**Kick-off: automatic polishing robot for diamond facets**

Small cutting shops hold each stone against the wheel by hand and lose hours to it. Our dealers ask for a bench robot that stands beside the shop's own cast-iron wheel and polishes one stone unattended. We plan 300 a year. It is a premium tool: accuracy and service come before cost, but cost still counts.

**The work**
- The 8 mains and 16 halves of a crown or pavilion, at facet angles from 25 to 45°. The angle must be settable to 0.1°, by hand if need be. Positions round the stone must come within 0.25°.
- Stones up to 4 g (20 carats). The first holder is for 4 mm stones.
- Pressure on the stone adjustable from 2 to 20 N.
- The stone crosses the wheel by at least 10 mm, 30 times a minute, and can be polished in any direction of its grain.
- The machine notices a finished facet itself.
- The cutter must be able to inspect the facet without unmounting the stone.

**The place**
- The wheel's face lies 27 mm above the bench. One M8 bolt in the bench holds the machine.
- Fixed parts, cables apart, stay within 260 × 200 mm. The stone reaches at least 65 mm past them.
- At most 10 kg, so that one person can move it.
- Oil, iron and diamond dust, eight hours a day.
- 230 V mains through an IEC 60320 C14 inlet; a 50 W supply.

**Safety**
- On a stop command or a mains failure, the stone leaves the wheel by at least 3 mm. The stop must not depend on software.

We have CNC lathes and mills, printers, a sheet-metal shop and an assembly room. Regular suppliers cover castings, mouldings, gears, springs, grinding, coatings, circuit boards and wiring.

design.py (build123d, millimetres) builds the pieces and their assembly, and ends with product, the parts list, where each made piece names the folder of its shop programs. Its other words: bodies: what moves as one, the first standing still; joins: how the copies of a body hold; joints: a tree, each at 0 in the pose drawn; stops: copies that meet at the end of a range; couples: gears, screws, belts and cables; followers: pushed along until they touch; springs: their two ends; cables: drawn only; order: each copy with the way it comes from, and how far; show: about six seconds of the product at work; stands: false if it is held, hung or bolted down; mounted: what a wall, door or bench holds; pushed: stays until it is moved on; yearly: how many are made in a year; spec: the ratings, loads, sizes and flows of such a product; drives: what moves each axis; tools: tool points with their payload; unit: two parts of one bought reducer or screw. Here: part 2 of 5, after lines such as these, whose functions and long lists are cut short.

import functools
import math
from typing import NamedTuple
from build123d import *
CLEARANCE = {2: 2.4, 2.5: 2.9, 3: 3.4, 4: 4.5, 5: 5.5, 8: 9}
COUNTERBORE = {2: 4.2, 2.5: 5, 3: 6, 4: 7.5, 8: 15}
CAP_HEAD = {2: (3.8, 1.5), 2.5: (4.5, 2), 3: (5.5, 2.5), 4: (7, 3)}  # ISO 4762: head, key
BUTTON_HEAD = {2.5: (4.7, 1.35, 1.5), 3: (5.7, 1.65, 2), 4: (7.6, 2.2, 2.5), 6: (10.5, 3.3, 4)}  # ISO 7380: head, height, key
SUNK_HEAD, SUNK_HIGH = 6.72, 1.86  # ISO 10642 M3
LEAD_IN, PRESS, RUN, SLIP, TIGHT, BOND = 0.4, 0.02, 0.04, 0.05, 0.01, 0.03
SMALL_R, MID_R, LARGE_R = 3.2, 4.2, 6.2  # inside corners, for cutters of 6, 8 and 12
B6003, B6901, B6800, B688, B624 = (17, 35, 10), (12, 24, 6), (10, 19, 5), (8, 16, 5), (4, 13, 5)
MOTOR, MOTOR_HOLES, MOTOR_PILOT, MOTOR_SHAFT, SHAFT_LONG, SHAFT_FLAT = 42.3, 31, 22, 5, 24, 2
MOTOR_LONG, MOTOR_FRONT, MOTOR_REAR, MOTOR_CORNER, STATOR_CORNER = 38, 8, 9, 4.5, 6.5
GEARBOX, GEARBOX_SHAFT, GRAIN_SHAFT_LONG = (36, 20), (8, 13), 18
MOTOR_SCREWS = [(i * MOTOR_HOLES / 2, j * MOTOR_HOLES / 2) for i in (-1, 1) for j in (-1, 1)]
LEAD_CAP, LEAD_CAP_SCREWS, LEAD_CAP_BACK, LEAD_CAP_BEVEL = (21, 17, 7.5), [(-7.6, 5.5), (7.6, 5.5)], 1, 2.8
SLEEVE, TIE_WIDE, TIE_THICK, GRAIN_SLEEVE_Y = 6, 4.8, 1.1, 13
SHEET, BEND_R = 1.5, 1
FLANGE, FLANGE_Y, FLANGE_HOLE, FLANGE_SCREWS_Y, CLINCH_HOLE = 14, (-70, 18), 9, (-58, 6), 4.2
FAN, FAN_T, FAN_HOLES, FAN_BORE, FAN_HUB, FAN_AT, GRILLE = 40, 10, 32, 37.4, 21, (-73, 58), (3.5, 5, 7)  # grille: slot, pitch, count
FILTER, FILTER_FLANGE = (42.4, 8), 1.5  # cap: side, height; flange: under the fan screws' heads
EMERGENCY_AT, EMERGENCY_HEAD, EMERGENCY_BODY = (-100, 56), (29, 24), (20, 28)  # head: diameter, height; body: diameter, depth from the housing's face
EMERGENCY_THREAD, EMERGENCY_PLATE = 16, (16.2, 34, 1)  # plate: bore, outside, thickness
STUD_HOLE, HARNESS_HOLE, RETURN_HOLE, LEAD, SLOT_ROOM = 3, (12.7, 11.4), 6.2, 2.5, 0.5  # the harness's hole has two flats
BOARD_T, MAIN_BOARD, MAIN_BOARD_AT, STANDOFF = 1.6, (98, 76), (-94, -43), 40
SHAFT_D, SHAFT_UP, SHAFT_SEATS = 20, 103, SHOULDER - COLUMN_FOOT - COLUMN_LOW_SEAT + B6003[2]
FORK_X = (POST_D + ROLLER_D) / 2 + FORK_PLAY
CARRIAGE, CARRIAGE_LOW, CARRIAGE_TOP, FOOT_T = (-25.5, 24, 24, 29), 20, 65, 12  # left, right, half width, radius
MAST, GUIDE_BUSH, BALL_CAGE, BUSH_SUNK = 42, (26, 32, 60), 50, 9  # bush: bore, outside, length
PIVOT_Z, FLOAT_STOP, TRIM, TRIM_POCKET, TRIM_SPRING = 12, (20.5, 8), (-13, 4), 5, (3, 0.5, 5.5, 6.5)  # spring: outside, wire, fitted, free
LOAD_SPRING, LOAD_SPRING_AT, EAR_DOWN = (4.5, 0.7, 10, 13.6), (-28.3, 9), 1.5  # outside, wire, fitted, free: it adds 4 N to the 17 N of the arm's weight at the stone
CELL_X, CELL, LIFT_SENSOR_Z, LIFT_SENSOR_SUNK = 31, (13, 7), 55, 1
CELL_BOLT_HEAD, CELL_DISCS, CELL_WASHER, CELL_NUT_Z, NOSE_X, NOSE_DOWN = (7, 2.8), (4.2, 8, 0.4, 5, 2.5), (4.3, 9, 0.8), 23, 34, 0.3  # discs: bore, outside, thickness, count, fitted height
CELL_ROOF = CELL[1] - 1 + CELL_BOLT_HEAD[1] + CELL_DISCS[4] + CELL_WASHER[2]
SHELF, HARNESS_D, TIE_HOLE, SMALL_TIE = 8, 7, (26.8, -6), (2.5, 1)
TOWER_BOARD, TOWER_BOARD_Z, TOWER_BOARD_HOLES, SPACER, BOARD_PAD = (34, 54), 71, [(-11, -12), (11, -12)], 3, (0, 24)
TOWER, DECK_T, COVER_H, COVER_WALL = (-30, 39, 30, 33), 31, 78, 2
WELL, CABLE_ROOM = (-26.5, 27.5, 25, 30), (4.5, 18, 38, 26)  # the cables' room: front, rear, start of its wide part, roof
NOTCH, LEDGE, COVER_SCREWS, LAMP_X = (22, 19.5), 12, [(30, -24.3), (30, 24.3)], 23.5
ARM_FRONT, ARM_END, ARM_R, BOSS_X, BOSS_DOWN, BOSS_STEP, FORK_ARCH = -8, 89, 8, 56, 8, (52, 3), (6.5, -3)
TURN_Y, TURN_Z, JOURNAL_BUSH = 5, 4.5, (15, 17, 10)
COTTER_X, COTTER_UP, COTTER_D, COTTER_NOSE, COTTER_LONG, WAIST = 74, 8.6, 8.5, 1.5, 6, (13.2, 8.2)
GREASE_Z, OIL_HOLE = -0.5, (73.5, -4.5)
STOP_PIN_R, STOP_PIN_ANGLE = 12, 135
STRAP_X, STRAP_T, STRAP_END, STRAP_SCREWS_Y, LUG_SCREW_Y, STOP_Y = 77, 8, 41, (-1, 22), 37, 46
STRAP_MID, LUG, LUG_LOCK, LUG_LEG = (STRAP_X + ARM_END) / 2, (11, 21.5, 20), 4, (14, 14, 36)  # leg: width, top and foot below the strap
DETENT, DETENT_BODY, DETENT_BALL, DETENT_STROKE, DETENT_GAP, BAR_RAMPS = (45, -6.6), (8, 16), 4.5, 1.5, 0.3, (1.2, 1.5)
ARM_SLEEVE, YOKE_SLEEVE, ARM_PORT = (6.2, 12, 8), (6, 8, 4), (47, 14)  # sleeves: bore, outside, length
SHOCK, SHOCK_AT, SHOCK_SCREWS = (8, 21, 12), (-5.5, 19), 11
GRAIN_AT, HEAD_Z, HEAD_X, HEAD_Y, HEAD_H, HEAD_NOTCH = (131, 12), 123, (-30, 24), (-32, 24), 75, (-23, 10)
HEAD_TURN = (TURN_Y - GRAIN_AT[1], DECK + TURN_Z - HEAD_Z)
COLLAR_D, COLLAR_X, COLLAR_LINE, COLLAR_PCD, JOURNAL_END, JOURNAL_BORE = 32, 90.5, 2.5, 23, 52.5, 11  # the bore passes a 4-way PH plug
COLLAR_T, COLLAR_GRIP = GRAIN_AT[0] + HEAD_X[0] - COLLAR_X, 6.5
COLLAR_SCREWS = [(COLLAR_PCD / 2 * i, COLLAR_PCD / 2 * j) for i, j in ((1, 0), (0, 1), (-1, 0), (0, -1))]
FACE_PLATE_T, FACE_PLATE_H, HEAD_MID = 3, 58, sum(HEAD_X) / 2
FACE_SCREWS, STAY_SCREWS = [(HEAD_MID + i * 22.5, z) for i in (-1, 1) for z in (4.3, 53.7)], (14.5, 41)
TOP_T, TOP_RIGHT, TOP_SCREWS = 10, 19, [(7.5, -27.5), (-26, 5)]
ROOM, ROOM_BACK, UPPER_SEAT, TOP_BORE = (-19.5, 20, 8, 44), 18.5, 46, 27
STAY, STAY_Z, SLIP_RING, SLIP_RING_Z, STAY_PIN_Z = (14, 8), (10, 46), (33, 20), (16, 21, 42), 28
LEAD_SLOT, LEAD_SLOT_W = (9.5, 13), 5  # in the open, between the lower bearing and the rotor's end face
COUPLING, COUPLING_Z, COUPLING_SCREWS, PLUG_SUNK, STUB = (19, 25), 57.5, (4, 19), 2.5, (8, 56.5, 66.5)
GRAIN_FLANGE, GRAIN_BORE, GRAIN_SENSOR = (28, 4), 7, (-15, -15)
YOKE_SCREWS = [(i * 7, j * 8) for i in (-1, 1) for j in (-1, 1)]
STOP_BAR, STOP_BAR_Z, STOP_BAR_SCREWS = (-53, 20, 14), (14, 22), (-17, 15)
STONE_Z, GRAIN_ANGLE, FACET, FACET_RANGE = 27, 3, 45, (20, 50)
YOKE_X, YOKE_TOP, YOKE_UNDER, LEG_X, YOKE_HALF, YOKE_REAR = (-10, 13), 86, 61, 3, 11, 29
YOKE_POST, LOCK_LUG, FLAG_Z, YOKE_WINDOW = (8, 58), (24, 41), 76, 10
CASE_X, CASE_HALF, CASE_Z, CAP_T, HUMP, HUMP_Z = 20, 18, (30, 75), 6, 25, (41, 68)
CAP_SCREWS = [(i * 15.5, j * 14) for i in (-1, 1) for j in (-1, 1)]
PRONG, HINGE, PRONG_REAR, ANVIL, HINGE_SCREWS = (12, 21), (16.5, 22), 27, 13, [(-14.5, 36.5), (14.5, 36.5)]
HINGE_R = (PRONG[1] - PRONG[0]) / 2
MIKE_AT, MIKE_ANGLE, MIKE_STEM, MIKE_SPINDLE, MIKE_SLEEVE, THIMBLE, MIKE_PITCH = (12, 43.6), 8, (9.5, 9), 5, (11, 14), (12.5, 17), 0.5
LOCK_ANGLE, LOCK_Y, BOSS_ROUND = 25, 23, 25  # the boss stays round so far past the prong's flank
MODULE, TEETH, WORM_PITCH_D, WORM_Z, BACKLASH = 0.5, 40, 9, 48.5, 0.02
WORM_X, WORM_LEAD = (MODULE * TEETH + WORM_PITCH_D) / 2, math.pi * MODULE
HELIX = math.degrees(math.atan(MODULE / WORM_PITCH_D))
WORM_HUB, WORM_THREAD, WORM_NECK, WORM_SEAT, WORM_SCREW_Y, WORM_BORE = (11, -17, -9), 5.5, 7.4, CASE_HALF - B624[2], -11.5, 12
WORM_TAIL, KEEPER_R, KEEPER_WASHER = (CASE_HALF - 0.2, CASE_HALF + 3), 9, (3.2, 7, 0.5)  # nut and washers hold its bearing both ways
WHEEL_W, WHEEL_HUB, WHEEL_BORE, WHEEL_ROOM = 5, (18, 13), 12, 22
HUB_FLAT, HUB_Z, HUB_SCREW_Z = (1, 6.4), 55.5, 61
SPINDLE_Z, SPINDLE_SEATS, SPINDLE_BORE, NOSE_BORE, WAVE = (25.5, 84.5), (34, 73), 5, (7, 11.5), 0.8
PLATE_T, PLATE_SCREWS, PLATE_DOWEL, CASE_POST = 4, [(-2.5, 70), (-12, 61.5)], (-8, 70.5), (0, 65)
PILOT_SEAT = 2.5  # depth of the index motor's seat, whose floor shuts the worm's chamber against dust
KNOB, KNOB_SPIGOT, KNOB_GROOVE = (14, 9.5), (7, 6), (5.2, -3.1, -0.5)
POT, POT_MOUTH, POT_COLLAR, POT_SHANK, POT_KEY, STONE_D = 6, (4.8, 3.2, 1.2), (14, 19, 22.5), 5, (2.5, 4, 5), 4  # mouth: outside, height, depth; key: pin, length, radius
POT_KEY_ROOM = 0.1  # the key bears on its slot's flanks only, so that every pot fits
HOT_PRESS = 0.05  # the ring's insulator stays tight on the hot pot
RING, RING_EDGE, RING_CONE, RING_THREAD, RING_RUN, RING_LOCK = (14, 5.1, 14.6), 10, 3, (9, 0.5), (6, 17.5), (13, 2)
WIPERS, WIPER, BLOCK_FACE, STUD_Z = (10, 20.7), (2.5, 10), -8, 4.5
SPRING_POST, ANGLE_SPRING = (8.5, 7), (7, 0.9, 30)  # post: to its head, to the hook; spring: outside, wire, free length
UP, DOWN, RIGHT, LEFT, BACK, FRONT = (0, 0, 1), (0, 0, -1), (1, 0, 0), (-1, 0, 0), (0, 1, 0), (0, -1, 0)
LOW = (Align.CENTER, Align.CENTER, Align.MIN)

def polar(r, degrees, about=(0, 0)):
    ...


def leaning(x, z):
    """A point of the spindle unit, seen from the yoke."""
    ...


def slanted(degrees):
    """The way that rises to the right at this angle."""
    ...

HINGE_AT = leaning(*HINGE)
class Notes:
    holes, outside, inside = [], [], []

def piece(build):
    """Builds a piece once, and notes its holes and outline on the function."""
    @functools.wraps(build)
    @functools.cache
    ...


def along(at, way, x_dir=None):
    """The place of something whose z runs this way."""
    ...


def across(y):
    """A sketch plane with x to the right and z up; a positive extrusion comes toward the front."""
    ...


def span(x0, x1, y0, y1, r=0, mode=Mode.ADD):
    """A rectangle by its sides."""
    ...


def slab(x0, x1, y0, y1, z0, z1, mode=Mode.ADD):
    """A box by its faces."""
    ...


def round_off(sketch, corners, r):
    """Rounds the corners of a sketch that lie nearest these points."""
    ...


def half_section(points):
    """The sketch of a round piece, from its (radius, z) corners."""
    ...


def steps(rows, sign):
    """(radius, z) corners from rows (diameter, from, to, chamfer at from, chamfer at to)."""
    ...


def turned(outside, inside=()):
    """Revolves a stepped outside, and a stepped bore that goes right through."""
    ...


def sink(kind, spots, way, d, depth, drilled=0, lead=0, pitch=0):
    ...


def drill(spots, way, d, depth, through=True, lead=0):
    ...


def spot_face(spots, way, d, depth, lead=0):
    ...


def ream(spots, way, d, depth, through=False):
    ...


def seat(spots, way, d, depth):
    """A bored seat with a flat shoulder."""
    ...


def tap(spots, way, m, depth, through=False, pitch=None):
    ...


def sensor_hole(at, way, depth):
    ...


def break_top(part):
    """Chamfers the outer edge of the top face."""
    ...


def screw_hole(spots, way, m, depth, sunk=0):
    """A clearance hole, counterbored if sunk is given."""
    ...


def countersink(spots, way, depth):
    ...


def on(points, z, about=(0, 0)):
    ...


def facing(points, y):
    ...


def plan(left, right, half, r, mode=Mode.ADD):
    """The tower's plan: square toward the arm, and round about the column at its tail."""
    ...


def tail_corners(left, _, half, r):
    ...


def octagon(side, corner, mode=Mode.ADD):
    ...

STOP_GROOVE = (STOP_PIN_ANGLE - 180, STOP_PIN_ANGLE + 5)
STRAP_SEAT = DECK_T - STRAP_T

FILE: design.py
@piece
def make_arm():
    left, right, half, _ = TOWER
    with BuildPart() as arm:
        with BuildSketch() as outline:
            plan(*TOWER)
            span(0, ARM_END, ARM_FRONT, half)
            round_off(outline, [(right, ARM_FRONT)], ARM_R)
            round_off(outline, [(right, -half), *tail_corners(*TOWER)], 2)
        extrude(amount=DECK_T)
        slab(BOSS_X, ARM_END, ARM_FRONT, half, -BOSS_DOWN, 0)
        slab(BOSS_STEP[0], BOSS_X, ARM_FRONT, half, -BOSS_STEP[1], 0)
        slab(STRAP_X, ARM_END, ARM_FRONT, half, STRAP_SEAT, DECK_T, mode=Mode.SUBTRACT)
        with BuildSketch() as well:  # room for the carriage, with a bay for the cables
            plan(*WELL)
            span(0, right - 2.5, CABLE_ROOM[0], CABLE_ROOM[1] - 0.5)
            round_off(well, [(WELL[1], -WELL[2]), (WELL[1], WELL[2]), (right - 2.5, CABLE_ROOM[0]), (right - 2.5, CABLE_ROOM[1]), *tail_corners(*WELL)], MID_R)
        extrude(amount=DECK_T, mode=Mode.SUBTRACT)
        with BuildSketch():  # room for the load cell
            span(0, CELL_X + CELL[0] / 2 + 1, -9.5, 9.5, MID_R)
        extrude(amount=CELL_ROOF, mode=Mode.SUBTRACT)
        with BuildSketch(Plane.XY.offset(CABLE_ROOM[3])):  # cable way
            span(0, BOSS_X, CABLE_ROOM[0], CABLE_ROOM[1], MID_R)
            span(CABLE_ROOM[2] + 4, BOSS_X, ARM_FRONT + 3, CABLE_ROOM[1], MID_R)
            span(CABLE_ROOM[2], BOSS_X, CABLE_ROOM[0], half - 4, MID_R)
        extrude(amount=-CABLE_ROOM[3] - BOSS_STEP[1], mode=Mode.SUBTRACT)
        drill(facing([ARM_PORT], half), FRONT, ARM_SLEEVE[1] + 0.1, 4.5)  # the grain motor's cable leaves here, and its plug passes
        with BuildSketch(across(-half)):  # arches over the fork's pins
            with Locations(*[(s * FORK_X, FORK_ARCH[1]) for s in (-1, 1)]):
                Circle(FORK_ARCH[0])
        extrude(amount=WELL[2] - half, mode=Mode.SUBTRACT)
        with BuildSketch(Plane.YZ.offset(ARM_END)):  # the head's stop pin runs here
            with BuildLine():
                path = CenterArc((TURN_Y, TURN_Z), STOP_PIN_R, STOP_GROOVE[0] + 1, STOP_GROOVE[1] - STOP_GROOVE[0] - 1)
            SlotArc(path, 3.4)
        extrude(amount=-3.5, mode=Mode.SUBTRACT)
        ream([(ARM_END, TURN_Y, TURN_Z)], LEFT, JOURNAL_BUSH[1], ARM_END - BOSS_X + 4.2, through=True)
        for side in (-1, 1):
            tap([(0, side * half, PIVOT_Z)], (0, -side, 0), 6, half - WELL[2] + 0.5, through=True)
        spot_face([(COTTER_X, ARM_FRONT, TURN_Z + COTTER_UP)], BACK, COTTER_D, TURN_Y - ARM_FRONT + 0.5, LEAD_IN)
        tap([(COTTER_X, TURN_Y + 0.5, TURN_Z + COTTER_UP)], BACK, 3, 11.5)
        tap([(COTTER_X, ARM_FRONT, GREASE_Z)], BACK, 4, 9, through=True)
        drill(on([OIL_HOLE], DECK_T), DOWN, 3, DECK_T - TURN_Z - COTTER_UP - 2)
        tap(facing([FLOAT_STOP], -half), BACK, 4, half - WELL[2] + 0.5, through=True)
        tap([(left, *TRIM)], RIGHT, 3, 5.5, through=True)
        tap([(left, SHOCK_AT[0] + s * SHOCK_SCREWS / 2, SHOCK_AT[1]) for s in (-1, 1)], RIGHT, 2.5, 4.5, through=True)
        drill([(left, SHOCK_AT[0], SHOCK_AT[1] + 3.5)], RIGHT, 3, 4.5)
        spot_face([(CELL_X, 0, DECK_T)], DOWN, 10, DECK_T - CELL_NUT_Z)
        drill([(CELL_X, 0, CELL_NUT_Z)], DOWN, 4.1, CELL_NUT_Z - CELL_ROOF)
        tap(on(COVER_SCREWS, DECK_T), DOWN, 4, 9)
        tap([(STRAP_MID, y, STRAP_SEAT) for y in STRAP_SCREWS_Y], DOWN, 3, 6)
    return arm.part


PIVOT_THREAD, PIVOT_SLOT = TOWER[2] - CARRIAGE[2], (1.6, 1.2)


@piece
def make_pivot_pin():
    """z runs inward from the arm's face. It slips into its bearing, and is screwed in until the arm has no end play."""
    with BuildPart() as pin:
        turned([(6, 0, PIVOT_THREAD, 0.5, 0.3), (B624[0] - BOND, PIVOT_THREAD, PIVOT_THREAD + B624[2], 0, 0.3)])
        slab(-PIVOT_SLOT[0] / 2, PIVOT_SLOT[0] / 2, -3, 3, 0, PIVOT_SLOT[1], mode=Mode.SUBTRACT)  # for a screwdriver
    return pin.part


@piece
def make_tower_cover():
    left, right, half, r = TOWER
    inside = (left + COVER_WALL, right - COVER_WALL, half - COVER_WALL, r - COVER_WALL)
    with BuildPart() as cover:
        with BuildSketch() as outline:
            plan(*TOWER)
            round_off(outline, [(right, -half), (right, half), *tail_corners(*TOWER)], 2)
        extrude(amount=LEDGE)
        with BuildSketch() as outline:
            plan(*TOWER)
            with Locations(*[(NOTCH[0] + 15, s * (NOTCH[1] + 15)) for s in (-1, 1)]):
                RectangleRounded(30, 30, LARGE_R, mode=Mode.SUBTRACT)  # radius for a cutter of this reach
            round_off(outline, [*[(x, s * y) for x, y in ((right, NOTCH[1]), (NOTCH[0], half)) for s in (-1, 1)], *tail_corners(*TOWER)], 2)
        extrude(amount=COVER_H)
        break_top(cover)
        with BuildSketch():
            plan(*inside)
            with Locations(*[(NOTCH[0] + 15, s * (NOTCH[1] + 15)) for s in (-1, 1)]):
                RectangleRounded(30 + 2 * COVER_WALL, 30 + 2 * COVER_WALL, LARGE_R + COVER_WALL, mode=Mode.SUBTRACT)
            offset(amount=-8.2)
            offset(amount=8.2)
        extrude(amount=COVER_H - COVER_WALL, mode=Mode.SUBTRACT)
        screw_hole(on(COVER_SCREWS, 0), UP, 4, LEDGE)
        drill([(LAMP_X, 0, COVER_H)], DOWN, 10.1, COVER_WALL)
    return cover.part


def make_tower_board():
    with BuildPart() as board:
        with BuildSketch():
            RectangleRounded(*TOWER_BOARD, 2)
            with Locations(*TOWER_BOARD_HOLES):
                Circle(1.6, mode=Mode.SUBTRACT)
        extrude(amount=BOARD_T)
    return board.part


@piece
def make_stop_strap():
    half = (ARM_END - STRAP_X) / 2
    with BuildPart() as strap:
        slab(SLIP - half, half, ARM_FRONT, STRAP_END, 0, STRAP_T)
        break_top(strap)
        screw_hole([(0, y, STRAP_T) for y in (*STRAP_SCREWS_Y, LUG_SCREW_Y)], DOWN, 3, STRAP_T, sunk=3.2)
    return strap.part


@piece
def make_stop_lug():
    """Hangs under the strap and carries the stop screw. The ball plunger in its leg holds the head's stop bar against that screw."""
    (wide, long, high), (leg, top, foot) = LUG, LUG_LEG
    left, rear = -wide / 2, TOWER[2] + long
    with BuildPart() as lug:
        with BuildSketch(across(rear)) as side:
            span(left, -left, -high, 0)
            span(left - leg, left, -foot, -top)
            round_off(side, [(left, -top), (left, -high)], SMALL_R)
        extrude(amount=long)
        with BuildSketch():
            span(left, -left, rear - 4, rear)
            span(left, -left, TOWER[2], rear, 4, Mode.SUBTRACT)
        extrude(amount=SMALL_R - top, mode=Mode.SUBTRACT)
        tap([(0, LUG_SCREW_Y, 0)], DOWN, 3, 7)
        tap([(0, STOP_Y, 0)], DOWN, 4, high, through=True)
        tap([(left, STOP_Y, -LUG_LOCK)], RIGHT, 3, wide / 2 - 1, through=True)
        tap([(left - leg, DETENT[0], DETENT[1] - STRAP_SEAT)], RIGHT, DETENT_BODY[0], leg, through=True)
    return lug.part


@piece
def make_stop_screw():
    with BuildPart() as screw:
        turned([(4, 0, 24.5, 0.6), (3, 24.5, 26.5), (7, 26.5, 31.5, 0.3), (11, 31.5, 39.5, 0.4, 0.4)])
        drill([(0, 0, 39.5)], DOWN, 2.5, 2, through=False)
    return screw.part


# Head
STOP_PIN = polar(STOP_PIN_R, STOP_PIN_ANGLE)


@piece
def make_trunnion():
    """The bright collar and its journal; z runs along the arm from the face that lies on the head."""
    z = lambda x: x - COLLAR_X - COLLAR_T
    journal, groove = JOURNAL_BUSH[0] - RUN, WAIST[1] / 2
    with BuildPart() as trunnion:
        turned([(journal, z(JOURNAL_END), z(COTTER_X - groove), 0.6), (WAIST[0], z(COTTER_X - groove), z(COTTER_X + groove)), (journal, z(COTTER_X + groove), z(ARM_END + SLIP)),
                (JOURNAL_BUSH[1] - 0.4, z(ARM_END + SLIP), -COLLAR_T), (COLLAR_D, -COLLAR_T, -COLLAR_LINE - 0.6, 0.4), (COLLAR_D - 1, -COLLAR_LINE - 0.6, -COLLAR_LINE),
                (COLLAR_D, -COLLAR_LINE, 0), (JOURNAL_BUSH[0] - RUN, 0, 2, 0, LEAD_IN)], [(JOURNAL_BORE, z(JOURNAL_END), 2, 0.5, 0.5)])
        spot_face(on(COLLAR_SCREWS, -COLLAR_T), UP, COUNTERBORE[3], COLLAR_T - COLLAR_GRIP)
        screw_hole(on(COLLAR_SCREWS, 0), DOWN, 3, COLLAR_GRIP)
        ream(on([STOP_PIN], 0), DOWN, 3 - PRESS, COLLAR_T, through=True)
    return trunnion.part


@piece
def make_cotter():
    """Its saddle lies with its whole face on the trunnion's waist and brakes it; its flank keeps the trunnion in the arm."""
    with BuildPart() as cotter:
        turned([(COTTER_D - SLIP, 0, COTTER_LONG, 0.3)], [(CLEARANCE[3], 0, COTTER_LONG)])
        with Locations(along((0, COTTER_UP, COTTER_LONG + COTTER_NOSE), RIGHT)):
            Cylinder(WAIST[0] / 2, COTTER_D, mode=Mode.SUBTRACT)
    return cotter.part


def head_plan(right):
    span(HEAD_X[0], right, *HEAD_Y)
    span(HEAD_X[0] - 20, HEAD_NOTCH[0], HEAD_NOTCH[1], HEAD_Y[1] + 20, LARGE_R, Mode.SUBTRACT)  # the motor's cable climbs here


HEAD_FACE = HEAD_Y[0] + FACE_PLATE_T


@piece
def make_head_housing():
    with BuildPart() as head:
        with BuildSketch():
            head_plan(HEAD_X[1])
        extrude(amount=HEAD_H)
        slab(*HEAD_X, HEAD_Y[0], HEAD_FACE, 0, FACE_PLATE_H, mode=Mode.SUBTRACT)
        with BuildSketch(across(ROOM_BACK)):  # room for the slip ring
            span(*ROOM, LARGE_R)
        extrude(amount=ROOM_BACK - HEAD_FACE, mode=Mode.SUBTRACT)
        with BuildSketch(across(HEAD_FACE + STAY[1] + 0.5)):  # room for its stay
            span(HEAD_MID - STAY[0] / 2 - 3, HEAD_MID + STAY[0] / 2 + 3, ROOM[2] + 10, STAY_Z[1] + 3, LARGE_R)
        extrude(amount=STAY[1] + 0.5, mode=Mode.SUBTRACT)
        seat([(0, 0, 0)], UP, B6901[1] - TIGHT, B6901[2])
        seat([(0, 0, HEAD_H)], DOWN, TOP_BORE, HEAD_H - UPPER_SEAT - B6901[2])
        seat([(0, 0, UPPER_SEAT + B6901[2])], DOWN, B6901[1] - TIGHT, B6901[2])
        drill([(0, 0, HEAD_H)], DOWN, B6901[1] - 3, HEAD_H)
        spot_face(on(MOTOR_SCREWS, HEAD_H), DOWN, 6.5, 3.5)  # for the motor screws' heads
        tap(on(TOP_SCREWS, HEAD_H), DOWN, 3, 6)
        sensor_hole((*GRAIN_SENSOR, 0), UP, ROOM[2] + 2)
        tap(facing(FACE_SCREWS, HEAD_FACE), BACK, 3, 6)
        seat([(HEAD_X[0], *HEAD_TURN)], RIGHT, JOURNAL_BUSH[0], 2.5)
        drill([(HEAD_X[0], *HEAD_TURN)], RIGHT, JOURNAL_BORE, ROOM[0] - HEAD_X[0])
        tap([(HEAD_X[0], HEAD_TURN[0] + y, HEAD_TURN[1] + z) for y, z in COLLAR_SCREWS], RIGHT, 3, 6.5)
        spot_face([(0, HEAD_Y[1], COUPLING_Z + COUPLING_SCREWS[0])], FRONT, 8, PLUG_SUNK)
        tap([(0, HEAD_Y[1] - PLUG_SUNK, COUPLING_Z + COUPLING_SCREWS[0])], FRONT, 4, HEAD_Y[1] - PLUG_SUNK - 13, through=True)  # to reach the coupling
        tap([(x, HEAD_Y[1], sum(STOP_BAR_Z) / 2) for x in STOP_BAR_SCREWS], FRONT, 3, HEAD_Y[1] - ROOM_BACK, through=True)
    return head.part


@piece
def make_top_plate():
    with BuildPart() as plate:
        with BuildSketch():
            head_plan(TOP_RIGHT)
        extrude(amount=TOP_T)
        break_top(plate)
        with Locations((0, 0, -1.5)):  # spigot
            Cylinder((TOP_BORE - RUN) / 2, 1.5, align=LOW)
        seat([(0, 0, TOP_T)], DOWN, MOTOR_PILOT, TOP_T + 1.5)
        screw_hole(on(MOTOR_SCREWS, TOP_T), DOWN, 3, TOP_T)
        screw_hole(on(TOP_SCREWS, TOP_T), DOWN, 3, TOP_T, sunk=3)
    return plate.part


@piece
def make_face_plate():
    """Lies flat: y is the head's height."""
    with BuildPart() as plate:
        with BuildSketch():
            span(*HEAD_X, 0, FACE_PLATE_H - 0.2)
            with Locations(*FACE_SCREWS, *[(HEAD_MID, z) for z in STAY_SCREWS]):
                Circle(CLEARANCE[3] / 2, mode=Mode.SUBTRACT)
        extrude(amount=FACE_PLATE_T)
    return plate.part


@piece
def make_slip_ring_stay():
    with BuildPart() as stay:
        slab(HEAD_MID - STAY[0] / 2, HEAD_MID + STAY[0] / 2, 0, STAY[1], *STAY_Z)
        tap([(HEAD_MID, STAY[1], z) for z in STAY_SCREWS], FRONT, 3, STAY[1], through=True)
        drill([(0, STAY[1], STAY_PIN_Z)], FRONT, 3.2, STAY[1], lead=LEAD_IN)
    return stay.part


@piece
def make_stop_bar():
    """The detent's ball climbs the upper ramp of its end, and comes to rest pressing on the lower one."""
    with BuildPart() as bar:
        slab(STOP_BAR[0], STOP_BAR[1], 0, STOP_BAR[2], *STOP_BAR_Z)
        for edge, ramp in zip(bar.edges().filter_by(Axis.Y).group_by(Axis.X)[0].sort_by(Axis.Z), BAR_RAMPS):
            chamfer(edge, ramp)
        screw_hole([(x, STOP_BAR[2], sum(STOP_BAR_Z) / 2) for x in STOP_BAR_SCREWS], FRONT, 3, STOP_BAR[2], sunk=3)
    return bar.part


GRAIN_FOOT = STONE_Z + YOKE_TOP - HEAD_Z
GRAIN_THREAD = (UPPER_SEAT + B6901[2] + 0.8, STUB[1])


@piece
def make_grain_shaft():
    flange = GRAIN_FOOT + GRAIN_FLANGE[1]
    with BuildPart() as shaft:
        turned([(B6901[0] - RUN, GRAIN_FOOT - 2, GRAIN_FOOT, LEAD_IN), (GRAIN_FLANGE[0], GRAIN_FOOT, flange, 0, 0.4), (15, flange, 0), (B6901[0], 0, GRAIN_THREAD[0] - 1.6),
                (10.5, GRAIN_THREAD[0] - 1.6, GRAIN_THREAD[0]), (B6901[0], *GRAIN_THREAD, 0, 0.7), (STUB[0], STUB[1], STUB[2], 0, LEAD_IN)])
        drill([(0, 0, GRAIN_FOOT - 2)], UP, GRAIN_BORE, LEAD_SLOT[1] + 5 - GRAIN_FOOT, through=False, lead=0.5)
        screw_hole(on(YOKE_SCREWS, GRAIN_FOOT), UP, 3, GRAIN_FLANGE[1])
        with BuildSketch(across(B6901[0] / 2)):  # the rotor's leads are threaded in here through the head's open front, once the shaft is in its bearings
            SlotCenterPoint((0, sum(LEAD_SLOT) / 2), (0, LEAD_SLOT[1]), LEAD_SLOT_W)
        extrude(amount=B6901[0] / 2 - 2, mode=Mode.SUBTRACT)
        slab(-STUB[0], STUB[0], STUB[0] / 2 - 0.5, STUB[0], COUPLING_Z + 1, STUB[2], mode=Mode.SUBTRACT)  # flat for the coupling
    return shaft.part


@piece
def make_lead_cap():
    wide, long, high = LEAD_CAP
    with BuildPart() as cap:
        slab(-wide / 2, wide / 2, 0, long, 0, high)
        chamfer(cap.edges().filter_by(Axis.X).group_by(Axis.Z)[-1].sort_by(Axis.Y)[0], LEAD_CAP_BEVEL)
        with BuildSketch():
            span(-SLEEVE / 2 - 0.2, SLEEVE / 2 + 0.2, 4.5, long + 5, 2.2)
        extrude(amount=SLEEVE + 0.3, mode=Mode.SUBTRACT)
        screw_hole(on(LEAD_CAP_SCREWS, high), DOWN, 2, high, sunk=2.5)
    return cap.part


# Yoke and spindle unit
MIKE_WAY, LOCK_WAY = slanted(MIKE_ANGLE), slanted(LOCK_ANGLE)
LOCK_SEAT = 17  # from the hinge, along the lock screw


def on_mike(s):
    x, z = polar(s, MIKE_ANGLE, MIKE_AT)
    return x, 0, z


def on_lock(s):
    x, z = polar(s, LOCK_ANGLE, HINGE_AT)
    return x, LOCK_Y, z


def opposite(way):
    return tuple(-v for v in way)


@piece
def make_yoke():
    left, right = YOKE_X
    sole = PRONG[1] / math.sin(math.radians(FACET))  # x + z along the leg's slanted sole
    heel, crease = (LEG_X + 1, sole - LEG_X - 1), (LEG_X, HINGE_AT[1] + 9)
    with BuildPart() as yoke:
        with BuildSketch(across(YOKE_HALF)) as side:
            Polygon((right, sole - right), (right, YOKE_TOP), (left, YOKE_TOP), (left, YOKE_UNDER + 11), (left + 4, YOKE_UNDER), (LEG_X, YOKE_UNDER), crease,
                    polar(HINGE_R, 120, HINGE_AT), HINGE_AT, polar(HINGE_R, 300, HINGE_AT), heel, align=None)
            with Locations(HINGE_AT):
                Circle(HINGE_R)
            round_off(side, [(LEG_X, YOKE_UNDER), crease, heel], SMALL_R)
            round_off(side, [(right, sole - right)], 1)
        extrude(amount=2 * YOKE_HALF)
        slab(LEG_X, right, 0, CASE_HALF, LOCK_LUG[0] + 3, YOKE_TOP)
        slab(LEG_X, right, 0, YOKE_REAR, LOCK_LUG[0] + 3, LOCK_LUG[1])  # lug for the lock screw
        slab(LEG_X, right, 0, YOKE_REAR, FLAG_Z, YOKE_TOP)  # flag for the grain's home switch
        with BuildSketch(Plane.YZ.offset(left)):  # the leads come out here
            span(-YOKE_WINDOW / 2, YOKE_WINDOW / 2, YOKE_UNDER - 10, YOKE_TOP - 7, SMALL_R)
        extrude(amount=LEG_X - left, mode=Mode.SUBTRACT)
        seat([(0, 0, YOKE_TOP)], DOWN, B6901[0], 2.5)
        spot_face([(0, 0, YOKE_TOP)], DOWN, YOKE_SLEEVE[1], 2.5 + YOKE_SLEEVE[2])
        drill([(0, 0, YOKE_TOP)], DOWN, YOKE_SLEEVE[0] + 0.5, 9, through=False)
        tap(on(YOKE_SCREWS, YOKE_TOP), DOWN, 3, 7)
        ream(facing([HINGE_AT], -YOKE_HALF), BACK, 4 - PRESS, 2 * YOKE_HALF, through=True)
        spot_face([on_mike(3)], opposite(MIKE_WAY), MIKE_SLEEVE[0] + 0.5, 3)
        ream([on_mike(0)], opposite(MIKE_WAY), MIKE_STEM[0], 11.5, through=True)
        tap([(on_mike(-4.5)[0], CASE_HALF, on_mike(-4.5)[2] + 1)], FRONT, 3, CASE_HALF - 3.5, through=True)
        spot_face([on_lock(LOCK_SEAT + 5)], opposite(LOCK_WAY), 8, 5)
        tap([on_lock(LOCK_SEAT)], opposite(LOCK_WAY), 5, 11.5, through=True)
        tap(facing([YOKE_POST], CASE_HALF), FRONT, 3, 6)
    return yoke.part


@piece
def make_facet_lock():
    """Its tip clamps the hinge plate's rear boss."""
    with BuildPart() as screw:
        turned([(5, 0, 13.5, 0.7), (3.8, 13.5, 16), (7, 16, 32, 0.3), (12, 32, 45.5, 0.6), (9, 45.5, 46.7), (12, 46.7, 54, 0, 0.5)])
    return screw.part


KEEPERS = [polar(KEEPER_R, a, (WORM_X, WORM_Z)) for a in (45, 225)]

@piece
def make_spindle_case():
    with BuildPart() as case:
        with BuildSketch(across(CASE_HALF)):
            span(-CASE_X, PRONG[0], *CASE_Z)
            span(0, CASE_X, HUMP_Z[0], CASE_Z[1])
            span(0, HUMP, *HUMP_Z)
        extrude(amount=2 * CASE_HALF)
        seat([(0, 0, CASE_Z[1])], DOWN, WHEEL_ROOM, CASE_Z[1] - SPINDLE_SEATS[0] - B6800[2] - 1)
        seat([(0, 0, SPINDLE_SEATS[0] + B6800[2] + 1)], DOWN, B6800[1] + BOND, B6800[2] + 1 + WAVE)  # the ring is bonded while the wave washer preloads it
        drill([(0, 0, CASE_Z[1])], DOWN, B6800[0] + 0.4, CASE_Z[1] - CASE_Z[0])  # labyrinth round the nose
        tap(on(CAP_SCREWS, CASE_Z[1]), DOWN, 3, 7.5)
        spot_face([(WORM_X, -CASE_HALF, WORM_Z)], BACK, WORM_BORE, CASE_HALF + WORM_SEAT - 2, LEAD_IN)
        seat([(WORM_X, CASE_HALF, WORM_Z)], FRONT, B624[1] - TIGHT, B624[2])
        drill([(WORM_X, WORM_SEAT, WORM_Z)], FRONT, 10, 2.5)  # clears the inner ring
        tap(facing(KEEPERS, CASE_HALF), FRONT, 3, 5.5)
        tap(facing(PLATE_SCREWS, -CASE_HALF), BACK, 3, 4.8)
        ream(facing([PLATE_DOWEL], -CASE_HALF), BACK, 3 - PRESS, 5)
        tap([(HUMP, WORM_SCREW_Y, WORM_Z)], LEFT, 4, HUMP - WORM_X - 5, through=True)  # to reach the worm's set screw
        tap([(PRONG[0], y, z) for y, z in HINGE_SCREWS], LEFT, 3, 8)
        sensor_hole((0, CASE_HALF, HUB_Z), FRONT, CASE_HALF - 9)
        tap(facing([CASE_POST], CASE_HALF), FRONT, 3, CASE_HALF - 10, through=True)
    return case.part


@piece
def make_spindle_cap():
    low, top = SPINDLE_SEATS[1] - CASE_Z[1], SPINDLE_SEATS[1] + B6800[2] - CASE_Z[1]
    with BuildPart() as cap:
        slab(-CASE_X, CASE_X, -CASE_HALF, CASE_HALF, 0, CAP_T)
        with Locations((0, 0, low)):  # spigot
            Cylinder((WHEEL_ROOM - RUN) / 2, -low, align=LOW)
        seat([(0, 0, low)], UP, B6800[1] - TIGHT, top - low)
        spot_face([(0, 0, low)], UP, 15, top - low + 0.6)
        drill([(0, 0, low)], UP, B6800[0] + 0.4, CAP_T - low)
        screw_hole(on(CAP_SCREWS, CAP_T), DOWN, 3, CAP_T, sunk=2.8)
    return cap.part


INDEX_MOTOR_SCREWS = [polar(MOTOR_HOLES / math.sqrt(2), a, (WORM_X, WORM_Z)) for a in (0, 90, 180, 270)]


@piece
def make_motor_plate():
    """Lies flat, with the motor on top: y runs along the spindle."""
    with BuildPart() as plate:
        with BuildSketch() as outline:
            with Locations(Pos(WORM_X, WORM_Z) * Rot(0, 0, FACET)):
                octagon(MOTOR, MOTOR_CORNER)
            Polygon((1 - CASE_X, WORM_Z - 3.2), (WORM_X, WORM_Z - 3.2), (WORM_X, CASE_Z[1] + 0.2), (1 - CASE_X, CASE_Z[1] + 0.2), align=None)
            round_off(outline, [(1 - CASE_X, CASE_Z[1])], 5)
        extrude(amount=PLATE_T)
        seat([(WORM_X, WORM_Z, PLATE_T)], DOWN, MOTOR_PILOT, PILOT_SEAT)
        drill([(WORM_X, WORM_Z, PLATE_T)], DOWN, WORM_BORE, PLATE_T)
        countersink(on(INDEX_MOTOR_SCREWS, 0), UP, PLATE_T)
        screw_hole(on(PLATE_SCREWS, PLATE_T), DOWN, 3, PLATE_T)
        ream(on([PLATE_DOWEL], PLATE_T), DOWN, 3, PLATE_T, through=True)
    return plate.part


ANVIL_TOP = PRONG[1] + ANVIL / math.sin(math.radians(FACET))  # where the anvil face meets the plate's top


@piece
def make_hinge_plate():
    """The bright fork that hangs the spindle case in the yoke; the micrometer pushes on the slanted face between its prongs. Its hinge pin is matched to its bores."""
    gap, thick = YOKE_HALF + SLIP, PRONG[1] - PRONG[0]
    with BuildPart() as plate:
        with BuildSketch(across(PRONG_REAR)):
            span(*PRONG, HINGE[1], HUMP_Z[0])
            neck = polar(HINGE_R + MID_R, BOSS_ROUND, HINGE)  # so that the lock's tip meets only the round boss
            Polygon(HINGE, (neck[0], HINGE[1]), neck, align=None, mode=Mode.SUBTRACT)
            with Locations(neck):
                Circle(MID_R, mode=Mode.SUBTRACT)
            with Locations(HINGE):
                Circle(HINGE_R)
        extrude(amount=PRONG_REAR - gap)
        with BuildSketch(across(gap)):
            Polygon((PRONG[0], ANVIL_TOP - thick), (PRONG[1], ANVIL_TOP), (PRONG[1], HUMP_Z[0]), (PRONG[0], HUMP_Z[0]), align=None)
        extrude(amount=2 * gap)
        with BuildSketch(across(-gap)) as prong:
            span(*PRONG, 0, HUMP_Z[0])
            fillet(prong.vertices().group_by(Axis.Y)[0], 2)
        extrude(amount=CASE_HALF - gap)
        ream(facing([HINGE], PRONG_REAR), FRONT, 4 + TIGHT, PRONG_REAR + CASE_HALF, through=True)
        screw_hole([(PRONG[1], y, z) for y, z in HINGE_SCREWS], LEFT, 3, thick)
        tap([(HINGE[0], -CASE_HALF, STUD_Z)], BACK, 2.5, CASE_HALF - gap, through=True)
    return plate.part


@piece
def make_contact_block():
    """Carries the two spring pins that wipe ring and pot."""
    with BuildPart() as block:
        with BuildSketch(across(BLOCK_FACE)) as side:
            Polygon((-3, WIPERS[0] - 3), (7, WIPERS[0] - 3), (7, 1), (PRONG[1] - 2, 1), (PRONG[1] - 2, 11), (PRONG[0] - 2, 11), (PRONG[0] - 2, WIPERS[1] + 3), (-3, WIPERS[1] + 3), align=None)
            round_off(side, [(7, WIPERS[0] - 3), (PRONG[0] - 2, 11)], 2.2)
        extrude(amount=CASE_HALF + BLOCK_FACE)
        slab(PRONG[0], PRONG[1], -CASE_HALF, -YOKE_HALF - SLIP, 0, CASE_Z[0], mode=Mode.SUBTRACT)
        ream([(0, -CASE_HALF, z) for z in WIPERS], BACK, WIPER[0], CASE_HALF + BLOCK_FACE, through=True)
        screw_hole([(HINGE[0], -YOKE_HALF - SLIP, STUD_Z)], BACK, 2.5, YOKE_HALF + SLIP + BLOCK_FACE)
    return block.part


GROOVE_ROOT = WORM_PITCH_D - 2.5 * MODULE
GROOVE_TIP = WORM_LEAD / 2 + BACKLASH - 2.5 * MODULE * math.tan(math.radians(20))  # width of the thread's groove at its root


@piece
def make_worm():
    """Single start, right hand; z runs away from the motor, from the spindle's middle plane."""
    tip, root = WORM_PITCH_D / 2 + MODULE, GROOVE_ROOT / 2
    mouth = GROOVE_TIP / 2 + (tip + 0.1 - root) * math.tan(math.radians(20))
    with BuildPart() as worm:
        turned([(WORM_HUB[0], WORM_HUB[1], WORM_HUB[2] + 0.5, LEAD_IN), (WORM_NECK, WORM_HUB[2] + 0.5, -WORM_THREAD), (2 * tip, -WORM_THREAD, WORM_THREAD), (WORM_NECK, WORM_THREAD, WORM_SEAT - 1.5),
                (6, WORM_SEAT - 1.5, WORM_SEAT), (B624[0] - TIGHT, WORM_SEAT, WORM_TAIL[0] - 1.2), (3, WORM_TAIL[0] - 1.2, WORM_TAIL[0]), (B624[0] - TIGHT, *WORM_TAIL, 0, 0.5)])
        ream([(0, 0, WORM_HUB[1])], UP, MOTOR_SHAFT, SHAFT_LONG - CASE_HALF - PLATE_T - WORM_HUB[1] + 0.5)
        tap([(WORM_HUB[0] / 2, 0, WORM_SCREW_Y)], LEFT, 3, 4, through=True)
        groove = half_section([(root, -GROOVE_TIP / 2), (tip + 0.1, -mouth), (tip + 0.1, mouth), (root, GROOVE_TIP / 2)])
        one_turn = Solid.sweep(groove.face(), Wire([Edge.make_helix(WORM_LEAD, WORM_LEAD, root)]), is_frenet=True)
        for k in range(-4, 4):
            add(Pos(0, 0, k * WORM_LEAD) * one_turn, mode=Mode.SUBTRACT)
    return worm.part


@piece
def make_worm_wheel():
    """Involute teeth on a right-hand helix; z = 0 is their middle, and a gap lies on x there."""
    pitch = MODULE * TEETH / 2
    base, tip, root = pitch * math.cos(math.radians(20)), pitch + MODULE, pitch - 1.25 * MODULE
    involute = lambda r: math.degrees(math.tan(math.acos(min(base / r, 1))) - math.acos(min(base / r, 1)))
    half = lambda r: math.degrees((WORM_LEAD / 2 - BACKLASH / 2) / 2 / pitch) + involute(pitch) - involute(r)
    twist = math.degrees(WHEEL_W * math.tan(math.radians(HELIX)) / pitch)
    with BuildPart() as wheel:
        with BuildSketch(mode=Mode.PRIVATE) as teeth:
            with BuildLine():
                for k in range(TEETH):
                    a, b = (k + 0.5) * 360 / TEETH - twist / 2, (k + 1.5) * 360 / TEETH - twist / 2
                    ThreePointArc(*[polar(r, a - half(r)) for r in (root, pitch, tip)])
                    Line(polar(tip, a - half(tip)), polar(tip, a + half(tip)))
                    ThreePointArc(*[polar(r, a + half(r)) for r in (tip, pitch, root)])
                    Line(polar(root, a + half(root)), polar(root, b - half(root)))
            make_face()
        add(Solid.extrude_linear_with_rotation(Pos(0, 0, -WHEEL_W / 2) * teeth.face(), (0, 0, 0), (0, 0, WHEEL_W), twist))
        top = WHEEL_W / 2 + WHEEL_HUB[1]
        Notes.outside, Notes.inside = steps([(2 * tip, -WHEEL_W / 2, WHEEL_W / 2), (WHEEL_HUB[0], WHEEL_W / 2, top, 0, 0.3)], 1), steps([(WHEEL_BORE, -WHEEL_W / 2, top, LEAD_IN)], -1)
        revolve(half_section([(0, WHEEL_W / 2), *Notes.outside[2:], (0, top)]), Axis.Z)
        revolve(half_section([(0, -WHEEL_W / 2), *Notes.inside, (0, top)]), Axis.Z, mode=Mode.SUBTRACT)
        slab(-tip, tip, WHEEL_HUB[0] / 2 - HUB_FLAT[0], tip, HUB_Z - WORM_Z - HUB_FLAT[1] / 2, HUB_Z - WORM_Z + HUB_FLAT[1] / 2, mode=Mode.SUBTRACT)  # flat for the home switch
        tap([(0, WHEEL_HUB[0] / 2, HUB_SCREW_Z - WORM_Z)], FRONT, 3, 3.5, through=True)
    return wheel.part


KNOB_KEEPER_Z = SPINDLE_Z[1] + sum(KNOB_GROOVE[1:]) / 2


@piece
def make_spindle():
    low, high, wheel = SPINDLE_SEATS[0] + B6800[2], SPINDLE_SEATS[1], WORM_Z - WHEEL_W / 2
    with BuildPart() as spindle:
        turned([(B6800[0], SPINDLE_Z[0], low, LEAD_IN), (12.6, low, low + 1), (15, low + 1, wheel), (WHEEL_BORE - PRESS, wheel, high, 0, LEAD_IN), (B6800[0], high, SPINDLE_Z[1], 0, LEAD_IN)])
        drill([(0, 0, SPINDLE_Z[0])], UP, SPINDLE_BORE, SPINDLE_Z[1] - SPINDLE_Z[0])
        ream([(0, 0, SPINDLE_Z[0])], UP, NOSE_BORE[0], NOSE_BORE[1] + 0.5)
        ream([(0, 0, SPINDLE_Z[1])], DOWN, KNOB_SPIGOT[0], KNOB_SPIGOT[1] + 0.5)
        tap([(0, B6800[0] / 2, KNOB_KEEPER_Z)], FRONT, 2, 2, through=True)
        slab(-WHEEL_BORE, WHEEL_BORE, WHEEL_BORE / 2 - 0.5, WHEEL_BORE, HUB_SCREW_Z - 3.5, HUB_SCREW_Z + 3.5, mode=Mode.SUBTRACT)  # flat for the wheel's set screw
    return spindle.part


@piece
def make_pot_insulator():
    top = SPINDLE_Z[0] + NOSE_BORE[1]
    with BuildPart() as sleeve:
        turned([(POT_COLLAR[0], POT_COLLAR[2], SPINDLE_Z[0]), (NOSE_BORE[0] - BOND, SPINDLE_Z[0], top, 0, 0.3)], [(POT_SHANK, POT_COLLAR[2], top)])
        with BuildSketch(Plane.XY.offset(POT_COLLAR[2])):  # open slot for the pot's key
            SlotCenterPoint((POT_COLLAR[0] / 2, 0), (POT_KEY[2] - POT_KEY_ROOM, 0), POT_KEY[0] + 2 * TIGHT)
        extrude(amount=SPINDLE_Z[0] - POT_COLLAR[2], mode=Mode.SUBTRACT)
    return sleeve.part


@piece
def make_pot():
    """The stone is cemented in its mouth, and a pin keys it to the spindle. Its rim stands 0.2 clear at 50 degrees, and meets the scaife only if the ring is set too deep."""
    (rim, mouth, deep), top = POT_MOUTH, SPINDLE_Z[0] + NOSE_BORE[1]
    with BuildPart() as pot:
        Notes.outside = [(rim / 2, mouth), *steps([(POT + HOT_PRESS, mouth + 2, POT_COLLAR[1]), (*POT_COLLAR, 0.3, 0.3), (POT_SHANK - PRESS, POT_COLLAR[2], top, 0, LEAD_IN)], 1)]
        revolve(half_section([*Notes.outside, (0, top), (0, mouth)]), Axis.Z)
        spot_face([(0, 0, mouth)], UP, STONE_D, deep)
        tap([(0, 0, top)], DOWN, 3, 7.5)
        sink("ream", [(POT_KEY[2], 0, POT_COLLAR[2])], DOWN, POT_KEY[0] - PRESS, POT_COLLAR[2] - POT_COLLAR[1])
    return pot.part


@piece
def make_ring_insulator():
    """The plain land behind its thread keeps the rings off the pot's collar."""
    relief = RING_RUN[1] + 0.8
    with BuildPart() as bush:
        turned([(RING_THREAD[0], *RING_RUN, LEAD_IN), (8.2, RING_RUN[1], relief), (RING_THREAD[0], relief, POT_COLLAR[1])], [(POT, RING_RUN[0], POT_COLLAR[1])])
    return bush.part


@piece
def make_sensing_ring():
    """Screwed along its bush for each stone, 0.01 in 7 degrees, so that its edge meets the scaife when the facet is finished."""
    (d, low, high), (m, pitch) = RING, RING_THREAD
    with BuildPart() as ring:
        Notes.outside = [(RING_EDGE / 2, low), *steps([(d, low + RING_CONE, high, 0, 0.3)], 1)]
        revolve(half_section([*Notes.outside, (0, high), (0, low)]), Axis.Z)
        tap([(0, 0, low)], UP, m, high - low, through=True, pitch=pitch)
    return ring.part


@piece
def make_lock_ring():
    """Jams the sensing ring on the flanks of its thread, which centre it."""
    (d, high), (m, pitch) = RING_LOCK, RING_THREAD
    with BuildPart() as ring:
        turned([(d, 0, high, 0.2, 0.2)])
        tap([(0, 0, 0)], UP, m, high, through=True, pitch=pitch)
    return ring.part


@piece
def make_draw_knob():
    """Pressed on the draw screw's knurled head; it insulates the screw from the spindle. A set screw in its groove keeps it in when the pot is out."""
    spigot = KNOB_SPIGOT[0] - RUN
    with BuildPart() as knob:
        turned([(spigot, -KNOB_SPIGOT[1], KNOB_GROOVE[1], 0.3), KNOB_GROOVE, (spigot, KNOB_GROOVE[2], 0), (11, 0, 0.5), (KNOB[0], 0.5, KNOB[1], 0.5, 0.6)])
        drill([(0, 0, KNOB[1])], DOWN, 3.1, KNOB[1] + KNOB_SPIGOT[1])
        spot_face([(0, 0, KNOB[1])], DOWN, CAP_HEAD[3][0] - 0.1, 3)
    return knob.part


def coil(outside, wire, long):
    with BuildPart() as spring:
        turned([(outside, 0, long)], [(outside - 2 * wire, 0, long)])
    return spring.part


def make_load_spring():
    return coil(*LOAD_SPRING[:3])


def make_trim_spring():
    return coil(*TRIM_SPRING[:3])


SPRING_ENDS = facing([leaning(*CASE_POST), YOKE_POST], CASE_HALF + SPRING_POST[1])
SPRING_LONG = math.dist(*SPRING_ENDS) - CAP_HEAD[3][0]


def make_angle_spring():
    return coil(*ANGLE_SPRING[:2], SPRING_LONG)


# Bought parts
def key_socket(top, flats, deep):
    with BuildSketch(Plane.XY.offset(top), mode=Mode.PRIVATE) as socket:
        RegularPolygon(flats / 2, 6, major_radius=False)
    extrude(socket.sketch, amount=-deep, mode=Mode.SUBTRACT)


@functools.cache
def cap_screw(m, long):
    head, key = CAP_HEAD[m]
    with BuildPart() as screw:
        turned([(m, -long, 0, 0.12 * m), (head, 0, m, 0, 0.1 * m)])
        key_socket(m, key, 0.55 * m)
    return screw.part


@functools.cache
def button_screw(m, long):
    head, high, key = BUTTON_HEAD[m]
    with BuildPart() as screw:
        with BuildSketch(Plane.XZ):
            with BuildLine():
                Polyline((0.28 * head, high), (0, high), (0, -long), (0.38 * m, -long), (m / 2, 0.12 * m - long), (m / 2, 0), (head / 2, 0), (head / 2, 0.25))
                RadiusArc((head / 2, 0.25), (0.28 * head, high), -0.55 * head)
            make_face()
        revolve(axis=Axis.Z)
        key_socket(high, key, 0.65 * high)
    return screw.part


@functools.cache
def sunk_screw(long):
    with BuildPart() as screw:
        revolve(half_section([(0, -long), (1.2, -long), (1.5, 0.3 - long), (1.5, -SUNK_HIGH), (SUNK_HEAD / 2, 0), (0, 0)]), Axis.Z)
        key_socket(0, 2, 1.3)
    return screw.part


@functools.cache
def set_screw(m, long, dog=(0, 0)):
    with BuildPart() as screw:
        turned([(dog[0], -long, dog[1] - long), (m, dog[1] - long, 0)] if dog[0] else [(m, -long, 0, 0.12 * m)])
        key_socket(0, m / 2, 0.4 * min(m, long))
    return screw.part


@functools.cache
def ring(bore, outside, long, edge=0):
    """A washer, spacer, bush or dowel, standing on z = 0."""
    with BuildPart() as part:
        turned([(outside, 0, long, edge, edge)], [(bore, 0, long)] if bore else ())
    return part.part


@functools.cache
def hex_nut(m, flats, high):
    with BuildPart() as nut:
        with BuildSketch():
            RegularPolygon(flats / 2, 6, major_radius=False)
            Circle(m / 2, mode=Mode.SUBTRACT)
        extrude(amount=high)
    return nut.part


@functools.cache
def inner_ring(bore, outside, wide):
    return ring(bore, bore + 0.32 * (outside - bore), wide)


@functools.cache
def outer_ring(bore, outside, wide):
    """With its two seals."""
    lip, land = bore + 0.32 * (outside - bore) + 0.4, outside - 0.28 * (outside - bore)
    with BuildPart() as part:
        turned([(outside, 0, wide, 0.2, 0.2)], [(land, 0, 0.3), (lip, 0.3, wide - 0.3), (land, wide - 0.3, wide)])
    return part.part


def slotted_nut(m, face, outside, high):
    """KM lock nut; its narrow face lies on z = 0."""
    with BuildPart() as nut:
        turned([(face, 0, 1), (outside, 1, high, 0.5)], [(m, 0, high)])
        with PolarLocations(outside / 2, 4):
            Box(4, 3, high, align=LOW, mode=Mode.SUBTRACT)
    return nut.part


def make_clinch_nut():
    with BuildPart() as nut:
        turned([(CLINCH_HOLE, -0.9, 0), (6.3, 0, 1.5)], [(3, -0.9, 1.5)])
    return nut.part


def make_e_clip():
    with BuildPart() as clip:
        with BuildSketch():
            Circle(4.5)
            Circle(2, mode=Mode.SUBTRACT)
            Polygon((0, -1.67), (6, -1.67), (6, 1.67), (0, 1.67), align=None, mode=Mode.SUBTRACT)
        extrude(amount=0.7)
    return clip.part


def make_standoff():
    with BuildPart() as standoff:
        add(hex_nut(3, 5.5, STANDOFF))
        turned([(3, -6, STANDOFF - 8)])
    return standoff.part


@functools.cache
def grommet(hole, bore, outside, flange):
    with BuildPart() as part:
        turned([(outside, -SHEET - flange, -SHEET, 0.6), (hole, -SHEET, 0), (outside, 0, flange, 0, 0.6)], [(bore, -SHEET - flange, flange)])
    return part.part


def make_harness_bush():
    """Grips the cable as it snaps into the hole."""
    d, flats = HARNESS_HOLE
    with BuildPart() as bush:
        turned([(d + 1, -9.9, -SHEET - 0.1, 1.4), (d - 0.2, -SHEET - 0.1, 0), (d + 3, 0, 6.6, 0, 0.8)], [(HARNESS_D + 0.2, -9.9, 6.6)])
        for s in (-1, 1):
            slab(-d, d, s * (flats / 2 - 0.1), s * d, -9.9, 0, mode=Mode.SUBTRACT)
            slab(-d, d, s * (flats / 2 + 1.2), s * d, 0, 6.6, mode=Mode.SUBTRACT)
    return bush.part


def make_return_socket():
    with BuildPart() as body:
        turned([(6, -12, 0), (9, 0, 2, 0, 0.5)], [(4.8, -12, 2)])
    return body.part


def make_return_contact():
    with BuildPart() as contact:
        turned([(4.8, -12, 2)])
        spot_face([(0, 0, 2)], DOWN, 4, 12)  # for a 4 mm banana plug
        slab(-1.25, 1.25, -0.25, 0.25, -19, -12)
    return contact.part


def make_return_socket_nut():
    """As sold, it stands behind a panel 2 thick."""
    with BuildPart() as nut:
        with BuildSketch(Plane.XY.offset(-2)):
            RegularPolygon(4, 6, major_radius=False, rotation=30)
            Circle(3.02, mode=Mode.SUBTRACT)
        extrude(amount=-2)
    return nut.part


def stepper_body(long):
    """A NEMA 17 case behind its flange, which lies on z = 0."""
    with BuildPart(mode=Mode.PRIVATE) as motor:
        for top, tall in ((0, MOTOR_FRONT), (MOTOR_REAR - long, MOTOR_REAR)):
            with BuildSketch(Plane.XY.offset(top)):
                octagon(MOTOR, MOTOR_CORNER)
            extrude(amount=-tall)
        chamfer(motor.edges().group_by(Axis.Z)[0], 0.6)
        with BuildSketch(Plane.XY.offset(-MOTOR_FRONT)):
            octagon(MOTOR - 0.5, STATOR_CORNER)
        extrude(amount=MOTOR_FRONT + MOTOR_REAR - long)
        with BuildSketch(*[Plane.XY.offset(-z / 2) for z in range(2 * MOTOR_FRONT + 1, 2 * (long - MOTOR_REAR) - 2, 3)]):  # laminations
            octagon(MOTOR - 0.1, STATOR_CORNER)
        extrude(amount=-1.1)
        with Locations(*on(MOTOR_SCREWS, -4.5)):
            Cylinder(1.5, 4.5, align=LOW, mode=Mode.SUBTRACT)
    return motor.part


def stepper_case(long, shaft):
    with BuildPart() as motor:
        add(stepper_body(long))
        Cylinder(MOTOR_PILOT / 2 - PRESS, 2, align=LOW)
        with Locations((0, 0, -MOTOR_FRONT)):
            Cylinder(shaft / 2 + SLIP, MOTOR_FRONT + 2, align=LOW, mode=Mode.SUBTRACT)
    return motor.part


LEAD_CAP_PLACE = along((0, MOTOR / 2, LEAD_CAP_BACK - MOTOR_LONG), BACK, LEFT)
LEAD_CAP_HOLES = [(x, MOTOR / 2, LEAD_CAP_BACK - MOTOR_LONG + y) for x, y in LEAD_CAP_SCREWS]


def make_head_motor():
    with BuildPart() as motor:
        add(stepper_case(MOTOR_LONG, MOTOR_SHAFT))
        spot_face(LEAD_CAP_HOLES, FRONT, 2, 4.5)
    return motor.part


def flatted_shaft(d, low, top, flat, flat_long):
    """The flat looks along +y."""
    with BuildPart() as shaft:
        turned([(d, low, top, 0, 0.3)])
        slab(-d, d, flat, d, top - flat_long, top, mode=Mode.SUBTRACT)
    return shaft.part


def make_sweep_motor():
    with BuildPart() as motor:
        add(stepper_body(MOTOR_LONG))
        turned([(GEARBOX[0] - RUN, 0, GEARBOX[1], 0, 0.5)])
        with Locations((0, 0, GEARBOX[1] - 8)):
            Cylinder(GEARBOX_SHAFT[0] / 2 + SLIP, 8, align=LOW, mode=Mode.SUBTRACT)
        slab(14, MOTOR / 2 - 1, 12, MOTOR / 2 + 7.5, -12.5, -3.5 - 1.2)  # cable entry
    return motor.part


def make_ball_cage():
    with BuildPart() as cage:
        turned([(GUIDE_BUSH[0], 0, BALL_CAGE, 0.5, 0.5)], [(SHAFT_D, 0, BALL_CAGE)])
    return cage.part


def disc_stack(bore, outside, thick, count, high):
    """Disc springs, stacked alternately and pressed; the first stands on its outer edge."""
    cone = high / count - thick
    with BuildPart() as stack:
        for k in range(count):
            inner, outer = [k * high / count + rise for rise in ((0, cone) if k % 2 else (cone, 0))]
            revolve(half_section([(bore / 2, inner), (bore / 2 + 0.2, inner), (outside / 2 - 0.2, outer), (outside / 2, outer),
                                  (outside / 2, outer + thick), (outside / 2 - 0.2, outer + thick), (bore / 2 + 0.2, inner + thick), (bore / 2, inner + thick)]), Axis.Z)
    return stack.part


def make_cell_bolt():
    with BuildPart() as bolt:
        with BuildSketch():
            RegularPolygon(CELL_BOLT_HEAD[0] / 2, 6, major_radius=False)
        extrude(amount=CELL_BOLT_HEAD[1])
        turned([(4, -20, 0, 0.5)])
    return bolt.part


def make_detent_body():
    """Its nose lies on z = 0, and the ball stands out toward +z."""
    (d, long), r = DETENT_BODY, DETENT_BALL / 2
    with BuildPart() as body:
        turned([(d, -long, 0, 0.6, 0.6)])
        spot_face([(0, 0, 0)], DOWN, 2 * r - 0.06, 0.3)  # rolled in, keeps the ball
        spot_face([(0, 0, -0.3)], DOWN, 2 * r + 0.1, 0.6 * long)
        slab(-d, d, -0.6, 0.6, -long, 1.5 - long, mode=Mode.SUBTRACT)
    return body.part


def make_detent_ball():
    with BuildPart() as ball:
        with Locations((0, 0, DETENT_STROKE - DETENT_BALL / 2)):
            Sphere(DETENT_BALL / 2)
    return ball.part


def make_fan_frame():
    """Its outlet lies on z = 0."""
    with BuildPart() as frame:
        with BuildSketch():
            RectangleRounded(FAN, FAN, 3.4)
            Circle(FAN_BORE / 2, mode=Mode.SUBTRACT)
            with GridLocations(FAN_HOLES, FAN_HOLES, 2, 2):
                Circle(1.75, mode=Mode.SUBTRACT)
        extrude(amount=FAN_T)
        with BuildSketch():
            Circle(FAN_HUB / 2)
            with PolarLocations((FAN_HUB + FAN_BORE) / 4, 3, -90):
                Rectangle((FAN_BORE - FAN_HUB) / 2 + 1, 3.8)
        extrude(amount=2)
    return frame.part


def make_fan_rotor():
    with BuildPart() as rotor:
        turned([(FAN_HUB, 2, FAN_T - 0.5, 0, 0.8)])
        with Locations((0, 0, 6)), PolarLocations(FAN_BORE / 2 - 5.5, 7):  # flat blades
            Box(8.5, 8, 0.8, rotation=(40, 0, 0))
    return rotor.part


def make_filter_frame():
    """Lies on the back panel, under the fan screws' heads."""
    with BuildPart() as frame:
        with BuildSketch():
            RectangleRounded(FAN, FAN, 3.4)
            Circle(FAN_BORE / 2, mode=Mode.SUBTRACT)
            with GridLocations(FAN_HOLES, FAN_HOLES, 2, 2):
                Circle(CLEARANCE[3] / 2, mode=Mode.SUBTRACT)
        extrude(amount=FILTER_FLANGE)
    return frame.part


def make_filter_cap():
    """Snaps over the frame; drawn as one with its foam mat."""
    side, high = FILTER
    with BuildPart() as cap:
        with BuildSketch():
            RectangleRounded(side, side, 4.6)
        extrude(amount=high)
        break_top(cap)
        with BuildSketch():
            RectangleRounded(FAN + 2 * SLIP, FAN + 2 * SLIP, 3.4)
        extrude(amount=FILTER_FLANGE, mode=Mode.SUBTRACT)
        with BuildSketch():  # room for the screws' heads
            with GridLocations(FAN_HOLES, FAN_HOLES, 2, 2):
                Circle(3.3)
        extrude(amount=FILTER_FLANGE + 2.2, mode=Mode.SUBTRACT)
        with BuildSketch(Plane.XY.offset(high)):
            with GridLocations(GRILLE[1], 0, GRILLE[2], 1):
                SlotOverall(34, GRILLE[0], rotation=90)
        extrude(amount=-1.5, mode=Mode.SUBTRACT)
    return cap.part


def make_emergency_stop():
    """The housing's face lies on z = 0."""
    head, high = EMERGENCY_HEAD
    with BuildPart() as button:
        turned([(EMERGENCY_THREAD, -10, EMERGENCY_PLATE[2]), (22, EMERGENCY_PLATE[2], high / 2), (head, high / 2, high, 1, 4)])
    return button.part


def make_emergency_contact():
    """Screwed on the button's neck from behind, it clamps the sheet."""
    d, deep = EMERGENCY_BODY
    with BuildPart() as contact:
        turned([(d, -deep, -SHEET, 0.5)])
        with Locations((0, 0, -SHEET - 9)):
            Cylinder(EMERGENCY_THREAD / 2 + 0.02, 9, align=LOW, mode=Mode.SUBTRACT)
    return contact.part


def make_load_cell():
    with BuildPart() as cell:
        turned([(CELL[0], 0, CELL[1] - 1, 0, 0.5), (3, CELL[1] - 1, CELL[1], 0, 0.3)])
    return cell.part


def make_shock_sensor():
    """Its foot lies on x = 0."""
    with BuildPart() as sensor:
        slab(-SHOCK[0], 0, -SHOCK[1] / 2, SHOCK[1] / 2, -SHOCK[2] / 2, SHOCK[2] / 2)
        fillet(sensor.edges().filter_by(Axis.X), 2.5)
        chamfer(sensor.edges().group_by(Axis.X)[0], 0.6)
        screw_hole([(-SHOCK[0], s * SHOCK_SCREWS / 2, 0) for s in (-1, 1)], RIGHT, 2.5, SHOCK[0], sunk=3.4)
    return sensor.part
